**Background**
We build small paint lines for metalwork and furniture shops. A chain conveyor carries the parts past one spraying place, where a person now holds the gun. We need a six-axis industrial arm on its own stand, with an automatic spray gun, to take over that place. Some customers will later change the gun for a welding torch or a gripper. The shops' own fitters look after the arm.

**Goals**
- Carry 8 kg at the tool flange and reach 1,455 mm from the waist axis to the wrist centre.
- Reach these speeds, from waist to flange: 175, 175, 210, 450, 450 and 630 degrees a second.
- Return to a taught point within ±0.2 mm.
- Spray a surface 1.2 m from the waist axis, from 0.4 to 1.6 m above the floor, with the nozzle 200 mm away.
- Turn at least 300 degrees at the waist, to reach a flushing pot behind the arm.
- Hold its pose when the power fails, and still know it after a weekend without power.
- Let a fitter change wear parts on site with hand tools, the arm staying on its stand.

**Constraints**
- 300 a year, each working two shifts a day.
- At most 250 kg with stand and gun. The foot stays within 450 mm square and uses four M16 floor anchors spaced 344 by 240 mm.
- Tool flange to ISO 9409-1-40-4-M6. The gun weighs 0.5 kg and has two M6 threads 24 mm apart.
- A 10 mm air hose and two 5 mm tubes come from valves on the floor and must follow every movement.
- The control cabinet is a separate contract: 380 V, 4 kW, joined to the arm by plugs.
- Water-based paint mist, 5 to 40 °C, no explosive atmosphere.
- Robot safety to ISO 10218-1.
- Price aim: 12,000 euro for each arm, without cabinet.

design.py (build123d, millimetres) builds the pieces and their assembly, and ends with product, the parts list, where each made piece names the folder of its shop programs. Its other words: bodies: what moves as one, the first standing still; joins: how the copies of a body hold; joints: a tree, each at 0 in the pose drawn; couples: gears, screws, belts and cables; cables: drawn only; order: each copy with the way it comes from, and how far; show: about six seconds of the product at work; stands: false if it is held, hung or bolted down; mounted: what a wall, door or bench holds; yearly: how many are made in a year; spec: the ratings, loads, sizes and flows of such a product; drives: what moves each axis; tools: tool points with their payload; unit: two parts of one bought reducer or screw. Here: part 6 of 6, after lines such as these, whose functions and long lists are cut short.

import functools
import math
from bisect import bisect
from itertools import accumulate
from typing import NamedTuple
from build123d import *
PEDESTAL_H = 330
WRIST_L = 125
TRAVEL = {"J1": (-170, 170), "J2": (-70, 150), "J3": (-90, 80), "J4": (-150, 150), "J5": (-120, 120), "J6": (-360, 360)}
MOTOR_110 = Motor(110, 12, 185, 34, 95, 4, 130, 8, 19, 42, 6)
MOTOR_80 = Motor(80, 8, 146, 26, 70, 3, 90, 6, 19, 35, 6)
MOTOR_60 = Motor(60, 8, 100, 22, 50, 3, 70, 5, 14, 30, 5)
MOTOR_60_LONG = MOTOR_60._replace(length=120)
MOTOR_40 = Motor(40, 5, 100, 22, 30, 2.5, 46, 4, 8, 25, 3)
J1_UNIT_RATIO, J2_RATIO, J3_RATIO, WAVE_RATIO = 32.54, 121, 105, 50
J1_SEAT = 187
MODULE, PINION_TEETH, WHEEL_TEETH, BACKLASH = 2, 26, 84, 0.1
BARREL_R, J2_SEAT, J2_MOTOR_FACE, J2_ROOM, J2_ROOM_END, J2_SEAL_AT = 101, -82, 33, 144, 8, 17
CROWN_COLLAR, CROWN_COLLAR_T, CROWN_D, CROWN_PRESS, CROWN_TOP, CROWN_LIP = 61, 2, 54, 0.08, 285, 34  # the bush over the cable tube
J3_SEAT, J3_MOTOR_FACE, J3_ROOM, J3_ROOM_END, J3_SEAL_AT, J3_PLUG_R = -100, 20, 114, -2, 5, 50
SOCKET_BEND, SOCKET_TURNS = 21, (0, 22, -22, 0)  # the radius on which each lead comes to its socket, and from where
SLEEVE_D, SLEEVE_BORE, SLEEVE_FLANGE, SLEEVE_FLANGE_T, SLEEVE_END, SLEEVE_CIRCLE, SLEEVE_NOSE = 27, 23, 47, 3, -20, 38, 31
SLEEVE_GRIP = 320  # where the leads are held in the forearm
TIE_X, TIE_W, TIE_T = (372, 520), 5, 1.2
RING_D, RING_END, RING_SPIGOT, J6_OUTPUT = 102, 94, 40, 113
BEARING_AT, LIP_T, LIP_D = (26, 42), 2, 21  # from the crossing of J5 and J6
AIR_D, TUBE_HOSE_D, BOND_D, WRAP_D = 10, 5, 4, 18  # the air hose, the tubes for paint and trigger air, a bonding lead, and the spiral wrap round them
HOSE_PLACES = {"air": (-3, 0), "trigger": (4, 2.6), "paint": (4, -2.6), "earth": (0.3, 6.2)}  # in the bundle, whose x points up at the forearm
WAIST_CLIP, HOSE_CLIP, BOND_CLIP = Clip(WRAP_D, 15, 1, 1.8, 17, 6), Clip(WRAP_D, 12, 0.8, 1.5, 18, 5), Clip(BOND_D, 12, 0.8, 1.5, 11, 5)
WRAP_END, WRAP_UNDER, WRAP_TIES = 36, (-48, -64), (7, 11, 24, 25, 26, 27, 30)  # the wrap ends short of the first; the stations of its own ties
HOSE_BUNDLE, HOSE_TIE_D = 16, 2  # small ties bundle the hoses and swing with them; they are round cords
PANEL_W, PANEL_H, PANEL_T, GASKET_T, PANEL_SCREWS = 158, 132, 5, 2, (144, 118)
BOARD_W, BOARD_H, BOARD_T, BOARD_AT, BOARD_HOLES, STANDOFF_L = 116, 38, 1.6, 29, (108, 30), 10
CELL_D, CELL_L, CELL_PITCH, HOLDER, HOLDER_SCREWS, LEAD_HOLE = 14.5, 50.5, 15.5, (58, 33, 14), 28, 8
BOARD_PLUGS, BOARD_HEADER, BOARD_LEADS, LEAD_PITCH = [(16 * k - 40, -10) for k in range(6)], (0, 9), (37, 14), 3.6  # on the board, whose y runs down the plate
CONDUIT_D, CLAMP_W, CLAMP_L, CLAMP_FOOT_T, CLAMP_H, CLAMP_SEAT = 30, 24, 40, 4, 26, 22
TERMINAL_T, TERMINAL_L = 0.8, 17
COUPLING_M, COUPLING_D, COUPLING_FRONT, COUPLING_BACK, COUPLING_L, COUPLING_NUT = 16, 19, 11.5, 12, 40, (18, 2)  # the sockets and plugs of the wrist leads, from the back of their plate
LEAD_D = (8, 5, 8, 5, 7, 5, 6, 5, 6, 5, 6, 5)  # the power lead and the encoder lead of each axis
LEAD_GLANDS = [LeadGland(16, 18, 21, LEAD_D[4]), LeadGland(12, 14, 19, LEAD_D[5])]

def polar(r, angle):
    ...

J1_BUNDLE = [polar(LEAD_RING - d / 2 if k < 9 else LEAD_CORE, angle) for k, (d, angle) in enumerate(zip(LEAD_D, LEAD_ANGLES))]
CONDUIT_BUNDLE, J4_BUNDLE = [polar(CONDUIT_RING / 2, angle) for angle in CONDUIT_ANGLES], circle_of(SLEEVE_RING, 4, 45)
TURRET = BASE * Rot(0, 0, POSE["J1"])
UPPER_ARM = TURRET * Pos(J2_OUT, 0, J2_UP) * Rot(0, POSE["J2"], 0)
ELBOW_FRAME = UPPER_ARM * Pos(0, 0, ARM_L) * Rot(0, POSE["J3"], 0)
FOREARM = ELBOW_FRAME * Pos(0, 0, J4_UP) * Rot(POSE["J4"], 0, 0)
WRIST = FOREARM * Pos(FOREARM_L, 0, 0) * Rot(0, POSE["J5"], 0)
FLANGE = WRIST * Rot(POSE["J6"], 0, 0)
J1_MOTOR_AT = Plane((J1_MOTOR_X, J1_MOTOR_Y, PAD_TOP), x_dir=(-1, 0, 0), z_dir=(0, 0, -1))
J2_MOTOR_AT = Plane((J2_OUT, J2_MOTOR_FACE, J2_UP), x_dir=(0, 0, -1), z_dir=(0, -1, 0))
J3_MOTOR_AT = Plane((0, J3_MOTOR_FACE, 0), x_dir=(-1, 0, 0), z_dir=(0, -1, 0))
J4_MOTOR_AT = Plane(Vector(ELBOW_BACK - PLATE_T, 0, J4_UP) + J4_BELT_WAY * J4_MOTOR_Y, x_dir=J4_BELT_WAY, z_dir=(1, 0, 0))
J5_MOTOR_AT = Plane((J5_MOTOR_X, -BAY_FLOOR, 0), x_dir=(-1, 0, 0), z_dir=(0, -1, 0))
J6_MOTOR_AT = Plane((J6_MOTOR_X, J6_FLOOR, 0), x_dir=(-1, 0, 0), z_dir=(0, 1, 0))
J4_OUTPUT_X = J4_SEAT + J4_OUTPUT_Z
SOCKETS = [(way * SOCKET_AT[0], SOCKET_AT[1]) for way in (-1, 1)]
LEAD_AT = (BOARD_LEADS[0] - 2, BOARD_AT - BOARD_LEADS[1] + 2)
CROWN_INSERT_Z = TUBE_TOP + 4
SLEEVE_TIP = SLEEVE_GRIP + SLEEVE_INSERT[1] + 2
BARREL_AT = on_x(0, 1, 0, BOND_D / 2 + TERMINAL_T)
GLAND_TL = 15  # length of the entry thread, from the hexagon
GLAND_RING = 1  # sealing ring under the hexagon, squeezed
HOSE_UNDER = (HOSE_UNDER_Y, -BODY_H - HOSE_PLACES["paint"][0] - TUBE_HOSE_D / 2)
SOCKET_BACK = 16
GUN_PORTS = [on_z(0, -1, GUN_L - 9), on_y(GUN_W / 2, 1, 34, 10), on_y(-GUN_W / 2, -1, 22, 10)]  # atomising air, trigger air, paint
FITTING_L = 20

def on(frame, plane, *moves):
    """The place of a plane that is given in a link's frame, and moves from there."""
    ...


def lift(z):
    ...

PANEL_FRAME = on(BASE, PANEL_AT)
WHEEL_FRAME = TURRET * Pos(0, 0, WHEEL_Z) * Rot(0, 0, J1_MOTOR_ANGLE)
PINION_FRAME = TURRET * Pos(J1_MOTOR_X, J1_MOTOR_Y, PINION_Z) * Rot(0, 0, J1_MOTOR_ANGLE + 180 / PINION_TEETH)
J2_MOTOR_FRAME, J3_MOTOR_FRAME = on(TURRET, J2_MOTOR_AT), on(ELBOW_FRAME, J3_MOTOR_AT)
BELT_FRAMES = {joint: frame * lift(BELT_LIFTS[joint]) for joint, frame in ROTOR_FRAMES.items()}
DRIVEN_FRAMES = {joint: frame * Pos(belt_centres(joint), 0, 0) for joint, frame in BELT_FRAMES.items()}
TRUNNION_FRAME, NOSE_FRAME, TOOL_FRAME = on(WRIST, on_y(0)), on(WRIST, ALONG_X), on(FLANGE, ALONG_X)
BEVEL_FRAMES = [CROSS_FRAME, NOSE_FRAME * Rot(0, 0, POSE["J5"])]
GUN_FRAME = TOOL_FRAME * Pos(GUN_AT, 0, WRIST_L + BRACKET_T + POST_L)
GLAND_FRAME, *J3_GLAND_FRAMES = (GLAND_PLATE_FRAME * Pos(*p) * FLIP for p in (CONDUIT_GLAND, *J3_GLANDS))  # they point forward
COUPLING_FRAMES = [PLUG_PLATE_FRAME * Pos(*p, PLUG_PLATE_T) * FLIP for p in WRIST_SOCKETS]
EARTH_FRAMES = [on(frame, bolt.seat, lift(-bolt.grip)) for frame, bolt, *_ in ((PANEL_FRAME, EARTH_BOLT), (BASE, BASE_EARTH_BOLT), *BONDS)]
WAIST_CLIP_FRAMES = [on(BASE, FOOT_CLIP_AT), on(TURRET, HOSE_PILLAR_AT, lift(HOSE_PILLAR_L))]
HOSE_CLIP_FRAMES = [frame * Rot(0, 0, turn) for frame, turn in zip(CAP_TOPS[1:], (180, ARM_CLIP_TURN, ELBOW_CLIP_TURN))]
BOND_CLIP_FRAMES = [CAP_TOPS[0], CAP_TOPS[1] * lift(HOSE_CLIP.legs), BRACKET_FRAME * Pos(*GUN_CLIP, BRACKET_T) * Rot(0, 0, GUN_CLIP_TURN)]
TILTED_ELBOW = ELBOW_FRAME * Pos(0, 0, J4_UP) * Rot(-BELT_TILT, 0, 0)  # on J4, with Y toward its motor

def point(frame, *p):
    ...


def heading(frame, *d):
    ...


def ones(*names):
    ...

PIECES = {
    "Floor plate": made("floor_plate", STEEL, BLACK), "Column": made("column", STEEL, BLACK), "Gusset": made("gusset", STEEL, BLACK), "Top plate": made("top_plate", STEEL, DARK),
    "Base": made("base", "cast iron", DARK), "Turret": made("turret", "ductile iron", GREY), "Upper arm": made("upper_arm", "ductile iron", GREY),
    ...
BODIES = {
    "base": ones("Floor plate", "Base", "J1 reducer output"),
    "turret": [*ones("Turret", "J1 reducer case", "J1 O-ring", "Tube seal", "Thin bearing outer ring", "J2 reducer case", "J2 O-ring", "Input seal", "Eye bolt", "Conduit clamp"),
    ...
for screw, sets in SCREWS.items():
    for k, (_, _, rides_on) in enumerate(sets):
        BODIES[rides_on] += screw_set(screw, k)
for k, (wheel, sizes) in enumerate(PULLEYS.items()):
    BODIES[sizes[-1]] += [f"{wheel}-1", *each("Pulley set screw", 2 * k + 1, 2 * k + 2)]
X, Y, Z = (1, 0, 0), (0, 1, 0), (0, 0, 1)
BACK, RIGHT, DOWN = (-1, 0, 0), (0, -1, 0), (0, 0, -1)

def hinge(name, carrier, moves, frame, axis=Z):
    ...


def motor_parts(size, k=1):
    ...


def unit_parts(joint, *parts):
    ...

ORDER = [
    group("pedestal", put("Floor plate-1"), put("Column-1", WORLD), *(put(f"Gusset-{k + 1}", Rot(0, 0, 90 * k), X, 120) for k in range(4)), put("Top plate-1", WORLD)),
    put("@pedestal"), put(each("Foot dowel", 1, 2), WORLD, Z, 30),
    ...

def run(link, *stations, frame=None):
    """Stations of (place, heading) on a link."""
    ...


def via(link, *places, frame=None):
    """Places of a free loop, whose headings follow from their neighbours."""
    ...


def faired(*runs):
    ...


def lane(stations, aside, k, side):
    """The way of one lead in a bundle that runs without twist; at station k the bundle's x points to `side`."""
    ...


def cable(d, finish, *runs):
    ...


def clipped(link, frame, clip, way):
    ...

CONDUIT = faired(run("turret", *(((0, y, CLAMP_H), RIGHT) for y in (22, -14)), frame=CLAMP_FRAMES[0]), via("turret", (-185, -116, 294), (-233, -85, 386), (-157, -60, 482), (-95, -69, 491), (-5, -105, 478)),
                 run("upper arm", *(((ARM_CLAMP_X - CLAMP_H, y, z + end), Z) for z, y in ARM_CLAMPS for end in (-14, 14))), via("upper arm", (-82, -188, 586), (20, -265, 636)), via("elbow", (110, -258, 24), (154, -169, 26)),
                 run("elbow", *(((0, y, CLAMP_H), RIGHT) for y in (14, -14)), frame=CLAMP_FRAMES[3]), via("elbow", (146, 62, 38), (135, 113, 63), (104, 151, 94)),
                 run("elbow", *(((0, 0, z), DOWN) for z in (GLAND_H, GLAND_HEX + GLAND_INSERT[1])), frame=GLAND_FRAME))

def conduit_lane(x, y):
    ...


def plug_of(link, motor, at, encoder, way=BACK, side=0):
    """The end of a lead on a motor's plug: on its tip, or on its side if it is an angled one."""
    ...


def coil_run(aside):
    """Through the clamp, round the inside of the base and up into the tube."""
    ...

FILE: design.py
def motor_lead(axis, encoder):
    """A power or encoder lead from the connector plate to the motor of an axis, 0 for J1; those of the wrist end on their sockets."""
    k = 2 * axis + encoder
    x, y = J1_BUNDLE[k]
    pin = polar(11, 60 * axis)
    start = (BOARD_PLUGS[axis][0], BOARD_AT - BOARD_PLUGS[axis][1], -STANDOFF_L - BOARD_T) if encoder else (SOCKETS[0][0] + pin[0], SOCKETS[0][1] + pin[1], PANEL_T - SOCKET_BACK)
    way = [*run("base", (start, DOWN), frame=PANEL_FRAME), *coil_run((x, y)), *run("turret", ((x, y, CROWN_INSERT_Z), Z), ((x, y, CROWN_TOP), Z))]
    if axis == 0:
        way += run("turret", ((-90, 38, 340 + 65 * encoder), (-0.85, 0.35, 0.25)), ((-130, 80, 356 + 72 * encoder), (0, 1, 0.25))) + plug_of("turret", MOTOR_110, J1_MOTOR_AT, encoder)
    elif axis == 1:
        way += run("turret", ((50, 44, 313 + 7 * encoder), (0.7, 0.65, -0.3)), ((140, 100 + 40 * encoder, 280), (0.7, 0.7, 0))) + plug_of("turret", MOTOR_110, J2_MOTOR_AT, encoder)
    else:
        place = CONDUIT_BUNDLE[k - 4]
        way += run("turret", ((x, y - 27, 312), (0.05, -1, -0.1))) + conduit_lane(*place) + run("elbow", ((*place, GLAND_RING - GLAND_TL), DOWN), frame=GLAND_FRAME)
    if axis == 2:
        way += elbow_motor_run(encoder)
    elif axis == 3:
        way += plug_of("elbow", MOTOR_60_LONG, J4_MOTOR_AT, encoder)
    elif axis > 3:
        way += socket_run(k - 8)
    return cable(LEAD_D[k], "black rubber", way)


def elbow_motor_run(encoder):
    """Under the cover a lead of J3 turns back, leaves by its own gland and goes round the end of its motor."""
    inside = [via("elbow", (-56, 161, 111), (-63, 154, 97), (-56, 147, 83)), via("elbow", (-57, 171, 109), (-65, 174, 92), (-56, 175, 76))]
    outside = [via("elbow", (17, 147, 72), (32, 160, 51), (13, 180, 21), (-63, 178, 26), (-106, 138, 16), (-87, 106, 3)),
               via("elbow", (14, 177, 64), (18, 190, 38), (-19, 203, 22), (-78, 187, 16), (-75, 161, 4))]
    gland = run("elbow", *(((0, 0, z), Z) for z in (GLAND_RING - GLAND_TL, LEAD_GLANDS[encoder].height)), frame=J3_GLAND_FRAMES[encoder])
    return inside[encoder] + gland + outside[encoder] + plug_of("elbow", MOTOR_80, J3_MOTOR_AT, encoder)


def socket_run(k):
    """Round the back of the J4 motor to the socket of a wrist lead."""
    ways = [via("elbow", (-110, 155, 132), (-170, 105, 138)), via("elbow", (-112, 165, 136), (-172, 118, 148), (-187, 62, 160)),
            via("elbow", (-116, 164, 98), (-172, 111, 94), (-187, 54, 99)), via("elbow", (-112, 153, 102), (-170, 100, 108))]
    bend = [((SOCKET_BEND - x, 0, -COUPLING_BACK - z), (-z, 0, x)) for x, z in (polar(SOCKET_BEND, angle) for angle in (90, 45, 0))]
    return ways[k] + run("elbow", *bend, frame=COUPLING_FRAMES[k] * Rot(0, 0, SOCKET_TURNS[k]))


def wrist_lead(axis, encoder):
    """From its plug through J4, and in a loop over or under the motors to that of J5 or J6."""
    k = 2 * (axis - 4) + encoder
    loops = [via("forearm", (368, 1, 19), (423, -1, 35), (526, -18, 40), (534, 1, 37), (512, 30, 32), (458, 13, 36), (450, 8, 30)),
             via("forearm", (364, -10, 16), (399, -25, 35), (470, -31, 38), (522, -29, 37), (551, 0, 36), (520, 30, 38), (470, 29, 40), (451, 34, 22)),
             via("forearm", (364, 2, -19), (395, 21, -39), (445, 21, -42), (455, -3, -42), (443, -22, -42), (390, -17, -39), (369, -10, -29)),
             via("forearm", (362, 12, -17), (396, 27, -36), (442, 31, -40), (474, 1, -38), (439, -31, -39), (390, -27, -40), (368, -27, -21))]
    motor, at = ((MOTOR_60, J5_MOTOR_AT), (MOTOR_40, J6_MOTOR_AT))[axis - 4]
    return cable(LEAD_D[8 + k], "black rubber", run("elbow", *(((0, 0, z), Z) for z in (COUPLING_L - 10, COUPLING_L)), frame=COUPLING_FRAMES[k]),
                 run("elbow", ((SLEEVE_END - 10, *J4_BUNDLE[k]), X), frame=TILTED_ELBOW), run("forearm", *(((x, *J4_BUNDLE[k]), X) for x in (SLEEVE_GRIP, SLEEVE_TIP))),
                 loops[k], plug_of("forearm", motor, at, encoder, (-0.2, 1, -0.5 * encoder), 1))


def into_terminal(link, k, way=1):
    """Into the barrel of a ring terminal, or out of it."""
    return run(link, *(((TERMINAL_L - x, 0, BARREL_AT.origin.Z), (-way, 0, 0)) for x in (0, 6)[::way]), frame=EARTH_FRAMES[k])


def earth_lead(pin, terminal, *between):
    """From a contact of the power socket to a ring terminal."""
    return cable(BOND_D, "#7fb52a plastic", run("base", ((SOCKETS[0][0] + pin[0], SOCKETS[0][1] + pin[1], PANEL_T - SOCKET_BACK), DOWN), frame=PANEL_FRAME), *between, into_terminal("base", terminal))


# The hoses come from the paint shop's valves. With the gun's bonding lead they lie in a spiral wrap, clipped to each link, with a free loop across each joint.
# From clip to clip the loops of J1 to J4 are 850, 740, 490 and 400 long; the ends of the ranges take 700, 550, 400 and 330. Their slack lies behind the arm
WRAP = faired(clipped("base", WAIST_CLIP_FRAMES[0], WAIST_CLIP, 1), via("base", (-64, -158, 73), (-114, -141, 107), (-286, -129, 76), (-303, -167, 44), (-290, -212, 12)), via("turret", (-123, -223, 27), (-47, -230, 140)),
              clipped("turret", WAIST_CLIP_FRAMES[1], WAIST_CLIP, 1), via("turret", (-51, -194, 292), (-155, -86, 369), (-179, -85, 477), (-132, -70, 535), (-99, -68, 544)), via("upper arm", (-158, -126, 67)),
              clipped("upper arm", HOSE_CLIP_FRAMES[0], HOSE_CLIP, 1), via("upper arm", (-126, -113, 404), (-126, -139, 472)),
              clipped("upper arm", HOSE_CLIP_FRAMES[1], HOSE_CLIP, -1), via("upper arm", (-120, -212, 529), (6, -243, 537), (67, -215, 521)), via("elbow", (162, -162, -44), (167, -126, -11)),
              clipped("elbow", HOSE_CLIP_FRAMES[2], HOSE_CLIP, 1), via("elbow", (153, -24, 79), (147, 18, 78), (196, 70, 55)), via("forearm", (259, 18, -94), (274, -8, -84), (292, -31, -73)),
              run("forearm", ((TIE_X[0] - WRAP_END, *WRAP_UNDER), X)))
# Bare, they rise from the floor, and run through both ties of the forearm. From there they curl once and hang to the gun: 680 to 750 long, of which J5 and J6 take 570.
FEED = [*run("base", ((-370, -150, HOSE_BUNDLE / 2 - PEDESTAL_H), X)), *via("base", (-250, -164, -306), (-130, -184, -220)), *run("base", ((-42, -168, -50), Z))]
TIED = run("forearm", *(((x, *HOSE_UNDER), X) for x in (TIE_X[0] - TIE_W, TIE_X[1] + TIE_W)))
WRIST_LOOP = [*via("forearm", (555, -40, -70), (561, -10, -83), (507, 21, -91), (474, -1, -85), (466, -46, -98), (490, -67, -153), (537, -59, -183)), *run("forearm", ((625, -8, -180), (0.85, 0.5, 0.15)))]
HOSE_WAY = faired(FEED, WRAP, TIED, WRIST_LOOP)


def hose_lane(name):
    return lane(HOSE_WAY, HOSE_PLACES[name], HOSE_WAY.index(TIED[0]), heading(FOREARM, *Z))


def gun_hose(name, d, finish, port, last):
    return cable(d, finish, hose_lane(name), last, run("flange", ((0, 0, FITTING_L - 2), DOWN), frame=on(GUN_FRAME, GUN_PORTS[port])))


def hose_tie(station, bundle):
    link, at, way = station
    return cable(HOSE_TIE_D, "white plastic", run(link, *(((*polar((bundle + HOSE_TIE_D) / 2, a), a / 180), (*polar(1, a + 90), 0)) for a in range(0, 451, 90)), frame=Plane(at, z_dir=way).location))


CABLES = [
    *(motor_lead(axis, encoder) for axis in range(6) for encoder in (0, 1)),
    *(wrist_lead(axis, encoder) for axis in (4, 5) for encoder in (0, 1)),
    cable(CONDUIT_D, "#77797b plastic", CONDUIT),
    cable(7, "black rubber", run("base", ((SOCKETS[1][0] + 3, SOCKETS[1][1] - 3, PANEL_T - SOCKET_BACK), DOWN), frame=PANEL_FRAME), via("base", (-153, -31, 55), (-142, -18, 72), (-153, -4, 90)),
          run("base", ((BOARD_HEADER[0], BOARD_AT - BOARD_HEADER[1], -STANDOFF_L - BOARD_T), Z), frame=PANEL_FRAME)),
    earth_lead((0, -3), 0, via("base", (-155, 26, 38), (-154, 9, 28), (-167, -3, 30), (-180, -4, 43))), earth_lead((0, 3), 1),
    cable(BOND_D, "#7fb52a plastic", into_terminal("turret", 3, -1), via("turret", (-109, -96, 253), (-111, -91, 277), (-77, -49, 278), (-42, -46, 277), (-34, -64, 292)),
          clipped("turret", BOND_CLIP_FRAMES[0], BOND_CLIP, -1), via("turret", (-140, -110, 300), (-207, -86, 343), (-204, -50, 424), (-131, -42, 461), (-5, -82, 500), (0, -81, 517)),
          clipped("upper arm", BOND_CLIP_FRAMES[1], BOND_CLIP, -1), via("upper arm", (-117, -172, 185), (-99, -141, 204), (-75, -144, 209)), into_terminal("upper arm", 4)),
    *(cable(1.2, finish, run("base", ((HOLDER[0] / 2, LEAD_AT[1] + 2 + 2 * k, PANEL_T + 7), X), *(((LEAD_AT[0] + 1.5 * k, LEAD_AT[1], z), DOWN) for z in (PANEL_T + 1, -1)),
                             ((BOARD_LEADS[0] + LEAD_PITCH * k, BOARD_AT - BOARD_LEADS[1], -STANDOFF_L), DOWN), frame=PANEL_FRAME))
      for k, finish in ((-1, "red plastic"), (0, "black plastic"), (1, "red plastic"))),  # each cell's plus, and their common minus
    cable(WRAP_D, "#b9bcbe plastic", WRAP),
    gun_hose("air", AIR_D, "#f4602a plastic", 0, via("flange", (151, 36, -42), (137, 48, 0), (72, 27, 93), (85, 18, 125))),
    gun_hose("trigger", TUBE_HOSE_D, "#d5d9db plastic", 1, via("flange", (177, -7, -7), (164, -65, 53), (158, -64, 103))),
    gun_hose("paint", TUBE_HOSE_D, "#d5d9db plastic", 2, via("flange", (150, 33, -25), (163, 82, 48), (159, 64, 88))),
    cable(BOND_D, "#d5d9db plastic", into_terminal("base", 2, -1), via("base", (-88, -170, 12), (-86, -182, -13), (-67, -190, -39), (-32, -171, -29)), hose_lane("earth")[len(FEED):],
          via("flange", (159, 11, -28), (140, -8, 15)), clipped("flange", BOND_CLIP_FRAMES[2], BOND_CLIP, 1), via("flange", (151, -22, 81)), into_terminal("flange", 5)),
    *(hose_tie(HOSE_WAY[k], HOSE_BUNDLE) for k in (-1, -2, -3, -4)), *(hose_tie(WRAP[k], WRAP_D) for k in WRAP_TIES),
]


product = {
    "name": "Six-axis industrial robot arm with spray gun, on a pedestal",
    "yearly": 300,
    "pieces": PIECES,
    "bodies": BODIES,
    "joins": [["Column-1", "Floor plate-1", "weld"], ["Top plate-1", "Column-1", "weld"],  # MAG fillet welds
              *([f"Gusset-{k}", plate, "weld"] for k in range(1, 5) for plate in ones("Column", "Floor plate")),
              *([f"Foot dowel-{k}", "Top plate-1", "press"] for k in (1, 2)), ["Tool pin-1", "Tool flange-1", "press"], ["Forearm dowel-1", "Hollow shaft-1", "press"],  # the last two are m6 pins in H7 holes, a light drive fit, drawn at their nominal size
              ["Harness bush-1", "Turret-1", "press"], ["Harness insert-1", "Harness bush-1", "press"], ["Sleeve insert-1", "Cable sleeve-1", "press"],
              ["Gland insert-1", "Gland seal-1", "press"], *([f"J1 stop buffer-{k}", "J1 stop-1", "glue"] for k in (1, 2)), *(["Harness insert-2", f"Harness clamp-{k}", "clamp"] for k in (1, 2)),
              ["Tube seal-1", "Turret-1", "press"], ["Input seal-1", "Turret-1", "press"], ["Input seal-2", "Elbow housing-1", "press"],
              ["Wrist seal-1", "Trunnion-1", "press"], ["Wrist seal-2", "Nose ring-1", "press"],  # the seals' rubber rims are 0.3 larger than drawn
              ["Thin bearing inner ring-1", "J1 reducer centre gear-1", "press"], ["Thin bearing inner ring-2", "Trunnion-1", "press"],
              *([f"Shaft bearing inner ring-{k + 1}", f"Bevel shaft-{k // 2 + 1}", "press"] for k in range(4)),
              *([f"Cable tie-{k}", "Forearm-1", "tie"] for k in (1, 2))],
    # The ranges are the controller's. The stops of J1 to J4 lie 1 to 3 degrees outside them. The buffers of J2 and J3 cushion a run-on at teaching speed;
    # a run-away crushes them against the lugs, and they are renewed.
    # With this gun on, the controller keeps J5 within 112 degrees on the side where the bracket points at the forearm, and J6, for the hoses, within 180.
    "joints": [hinge("J1", "base", "turret", TURRET * lift(J1_SEAT)), hinge("J2", "turret", "upper arm", UPPER_ARM * Pos(0, J2_SEAT, 0), Y),
               hinge("J3", "upper arm", "elbow", ELBOW_FRAME * Pos(0, J3_SEAT, 0), Y), hinge("J4", "elbow", "forearm", FOREARM * Pos(J4_OUTPUT_X, 0, 0), X),
               hinge("J5", "forearm", "wrist", WRIST, Y), hinge("J6", "wrist", "flange", FLANGE * Pos(J6_OUTPUT, 0, 0), X),
               hinge("J1 input", "turret", "centre gear", WHEEL_FRAME), hinge("J1 motor", "turret", "J1 rotor", PINION_FRAME),
               hinge("J2 motor", "turret", "J2 rotor", J2_MOTOR_FRAME), hinge("J3 motor", "elbow", "J3 rotor", J3_MOTOR_FRAME),
               hinge("J4 input", "elbow", "J4 input", DRIVEN_FRAMES["J4"]), hinge("J4 motor", "elbow", "J4 rotor", BELT_FRAMES["J4"]),
               hinge("J5 input", "forearm", "J5 input", DRIVEN_FRAMES["J5"]), hinge("J5 motor", "forearm", "J5 rotor", BELT_FRAMES["J5"]),
               hinge("J6 input", "wrist", "J6 input", BEVEL_FRAMES[1] * lift(BEARING_AT[0])), hinge("J6 cross shaft", "wrist", "cross shaft", BEVEL_FRAMES[0] * lift(BEARING_AT[0])),
               hinge("J6 motor", "forearm", "J6 rotor", BELT_FRAMES["J6"])],
    "couples": [{"follows": "J1 input", "drive": "J1", "ratio": J1_UNIT_RATIO, "between": unit_parts("J1", "centre gear", "output"), "unit": True},
                {"follows": "J1 motor", "drive": "J1 input", "ratio": -WHEEL_TEETH / PINION_TEETH, "between": ones("J1 pinion", "J1 wheel")},
                {"follows": "J2 motor", "drive": "J2", "ratio": -J2_RATIO, "between": unit_parts("J2", "input gear", "output"), "unit": True},
                {"follows": "J3 motor", "drive": "J3", "ratio": J3_RATIO, "between": unit_parts("J3", "input gear", "output"), "unit": True},
                {"follows": "J4 input", "drive": "J4", "ratio": -WAVE_RATIO, "between": unit_parts("J4", "input", "output"), "unit": True},
                {"follows": "J5 input", "drive": "J5", "ratio": WAVE_RATIO, "between": unit_parts("J5", "wave generator", "output"), "unit": True},
                {"follows": "J6 input", "drive": "J6", "ratio": -WAVE_RATIO, "between": unit_parts("J6", "wave generator", "output"), "unit": True},
                {"follows": "J6 cross shaft", "drive": "J6 input", "ratio": -1, "between": ones("Cross shaft mitre gear", "J6 mitre gear")},
                *({"follows": f"{joint} motor", "drive": drive, "between": ones(f"{joint} motor pulley", f"{joint} driven pulley"), "belt": f"{joint} belt-1"}
                  for joint, drive in (("J4", "J4 input"), ("J5", "J5 input"), ("J6", "J6 cross shaft")))],
    "drives": [{"joint": "J1", "by": motor_parts(110), "rated": 400, "peak": 1000, "speed": 175, "brake": True},
               {"joint": "J2", "by": motor_parts(110, 2), "rated": 560, "peak": 1200, "speed": 175, "brake": True},  # the full load at full reach asks 480, and 1080 on a ramp of 0.3 s
               # The full load asks 145 of J3 at most, and 335 on a ramp of 0.3 s of J2 or J3. When both lift it together, the controller takes 0.4 s: 380.
               {"joint": "J3", "by": motor_parts(80), "rated": 170, "peak": 400, "speed": 210, "brake": True},
               # The belt brings 1.59 N m to the unit of J4, which takes 0.85 to turn; the rest gives 33, and rolling the full load asks 15.
               # Its bearing, for 580 N m, is tilted with 120 at rest, and with 420 if J1, J2 and J3 all start within 0.3 s.
               {"joint": "J4", "by": motor_parts("60 long"), "rated": 24, "peak": 70, "speed": 450, "brake": True},
               {"joint": "J5", "by": motor_parts(60), "rated": 21, "peak": 44, "speed": 450, "brake": True},
               {"joint": "J6", "by": motor_parts(40), "rated": 9, "peak": 26, "speed": 630, "brake": True, "with": "J5"}],  # through the mitre gears J5 turns J6 by a fiftieth of its own angle, which the controller takes off
    "tools": [{"on": "Tool flange-1", "at": point(TOOL_FRAME, 0, 0, WRIST_L), "payload_kg": 8}],  # the gun and its bracket, 0.7 kg, are part of it
    "cables": CABLES,
    "order": ORDER,
    "show": [{"move": {"J1": -50, "J2": 20, "J3": -5, "J4": -10, "J5": -5, "J6": 60}, "seconds": 1.2},
             {"move": {"J1": 45, "J6": -35}, "seconds": 1.5, "steady": True},
             {"move": {"J2": 38, "J3": 12, "J5": -45}, "seconds": 0.7},
             {"move": {"J1": -50, "J6": 60}, "seconds": 1.5, "steady": True},
             {"move": {"J1": -20, "J2": -15, "J3": -25, "J4": 85, "J5": -125, "J6": 150}, "seconds": 1.2},
             {"move": {name: 0 for name in TRAVEL}, "seconds": 1.2}],
    "stands": False,
    "mounted": ["Floor plate-1"],
    "spec": {"grams": 205000, "volts": 380, "watts": 4000},
}
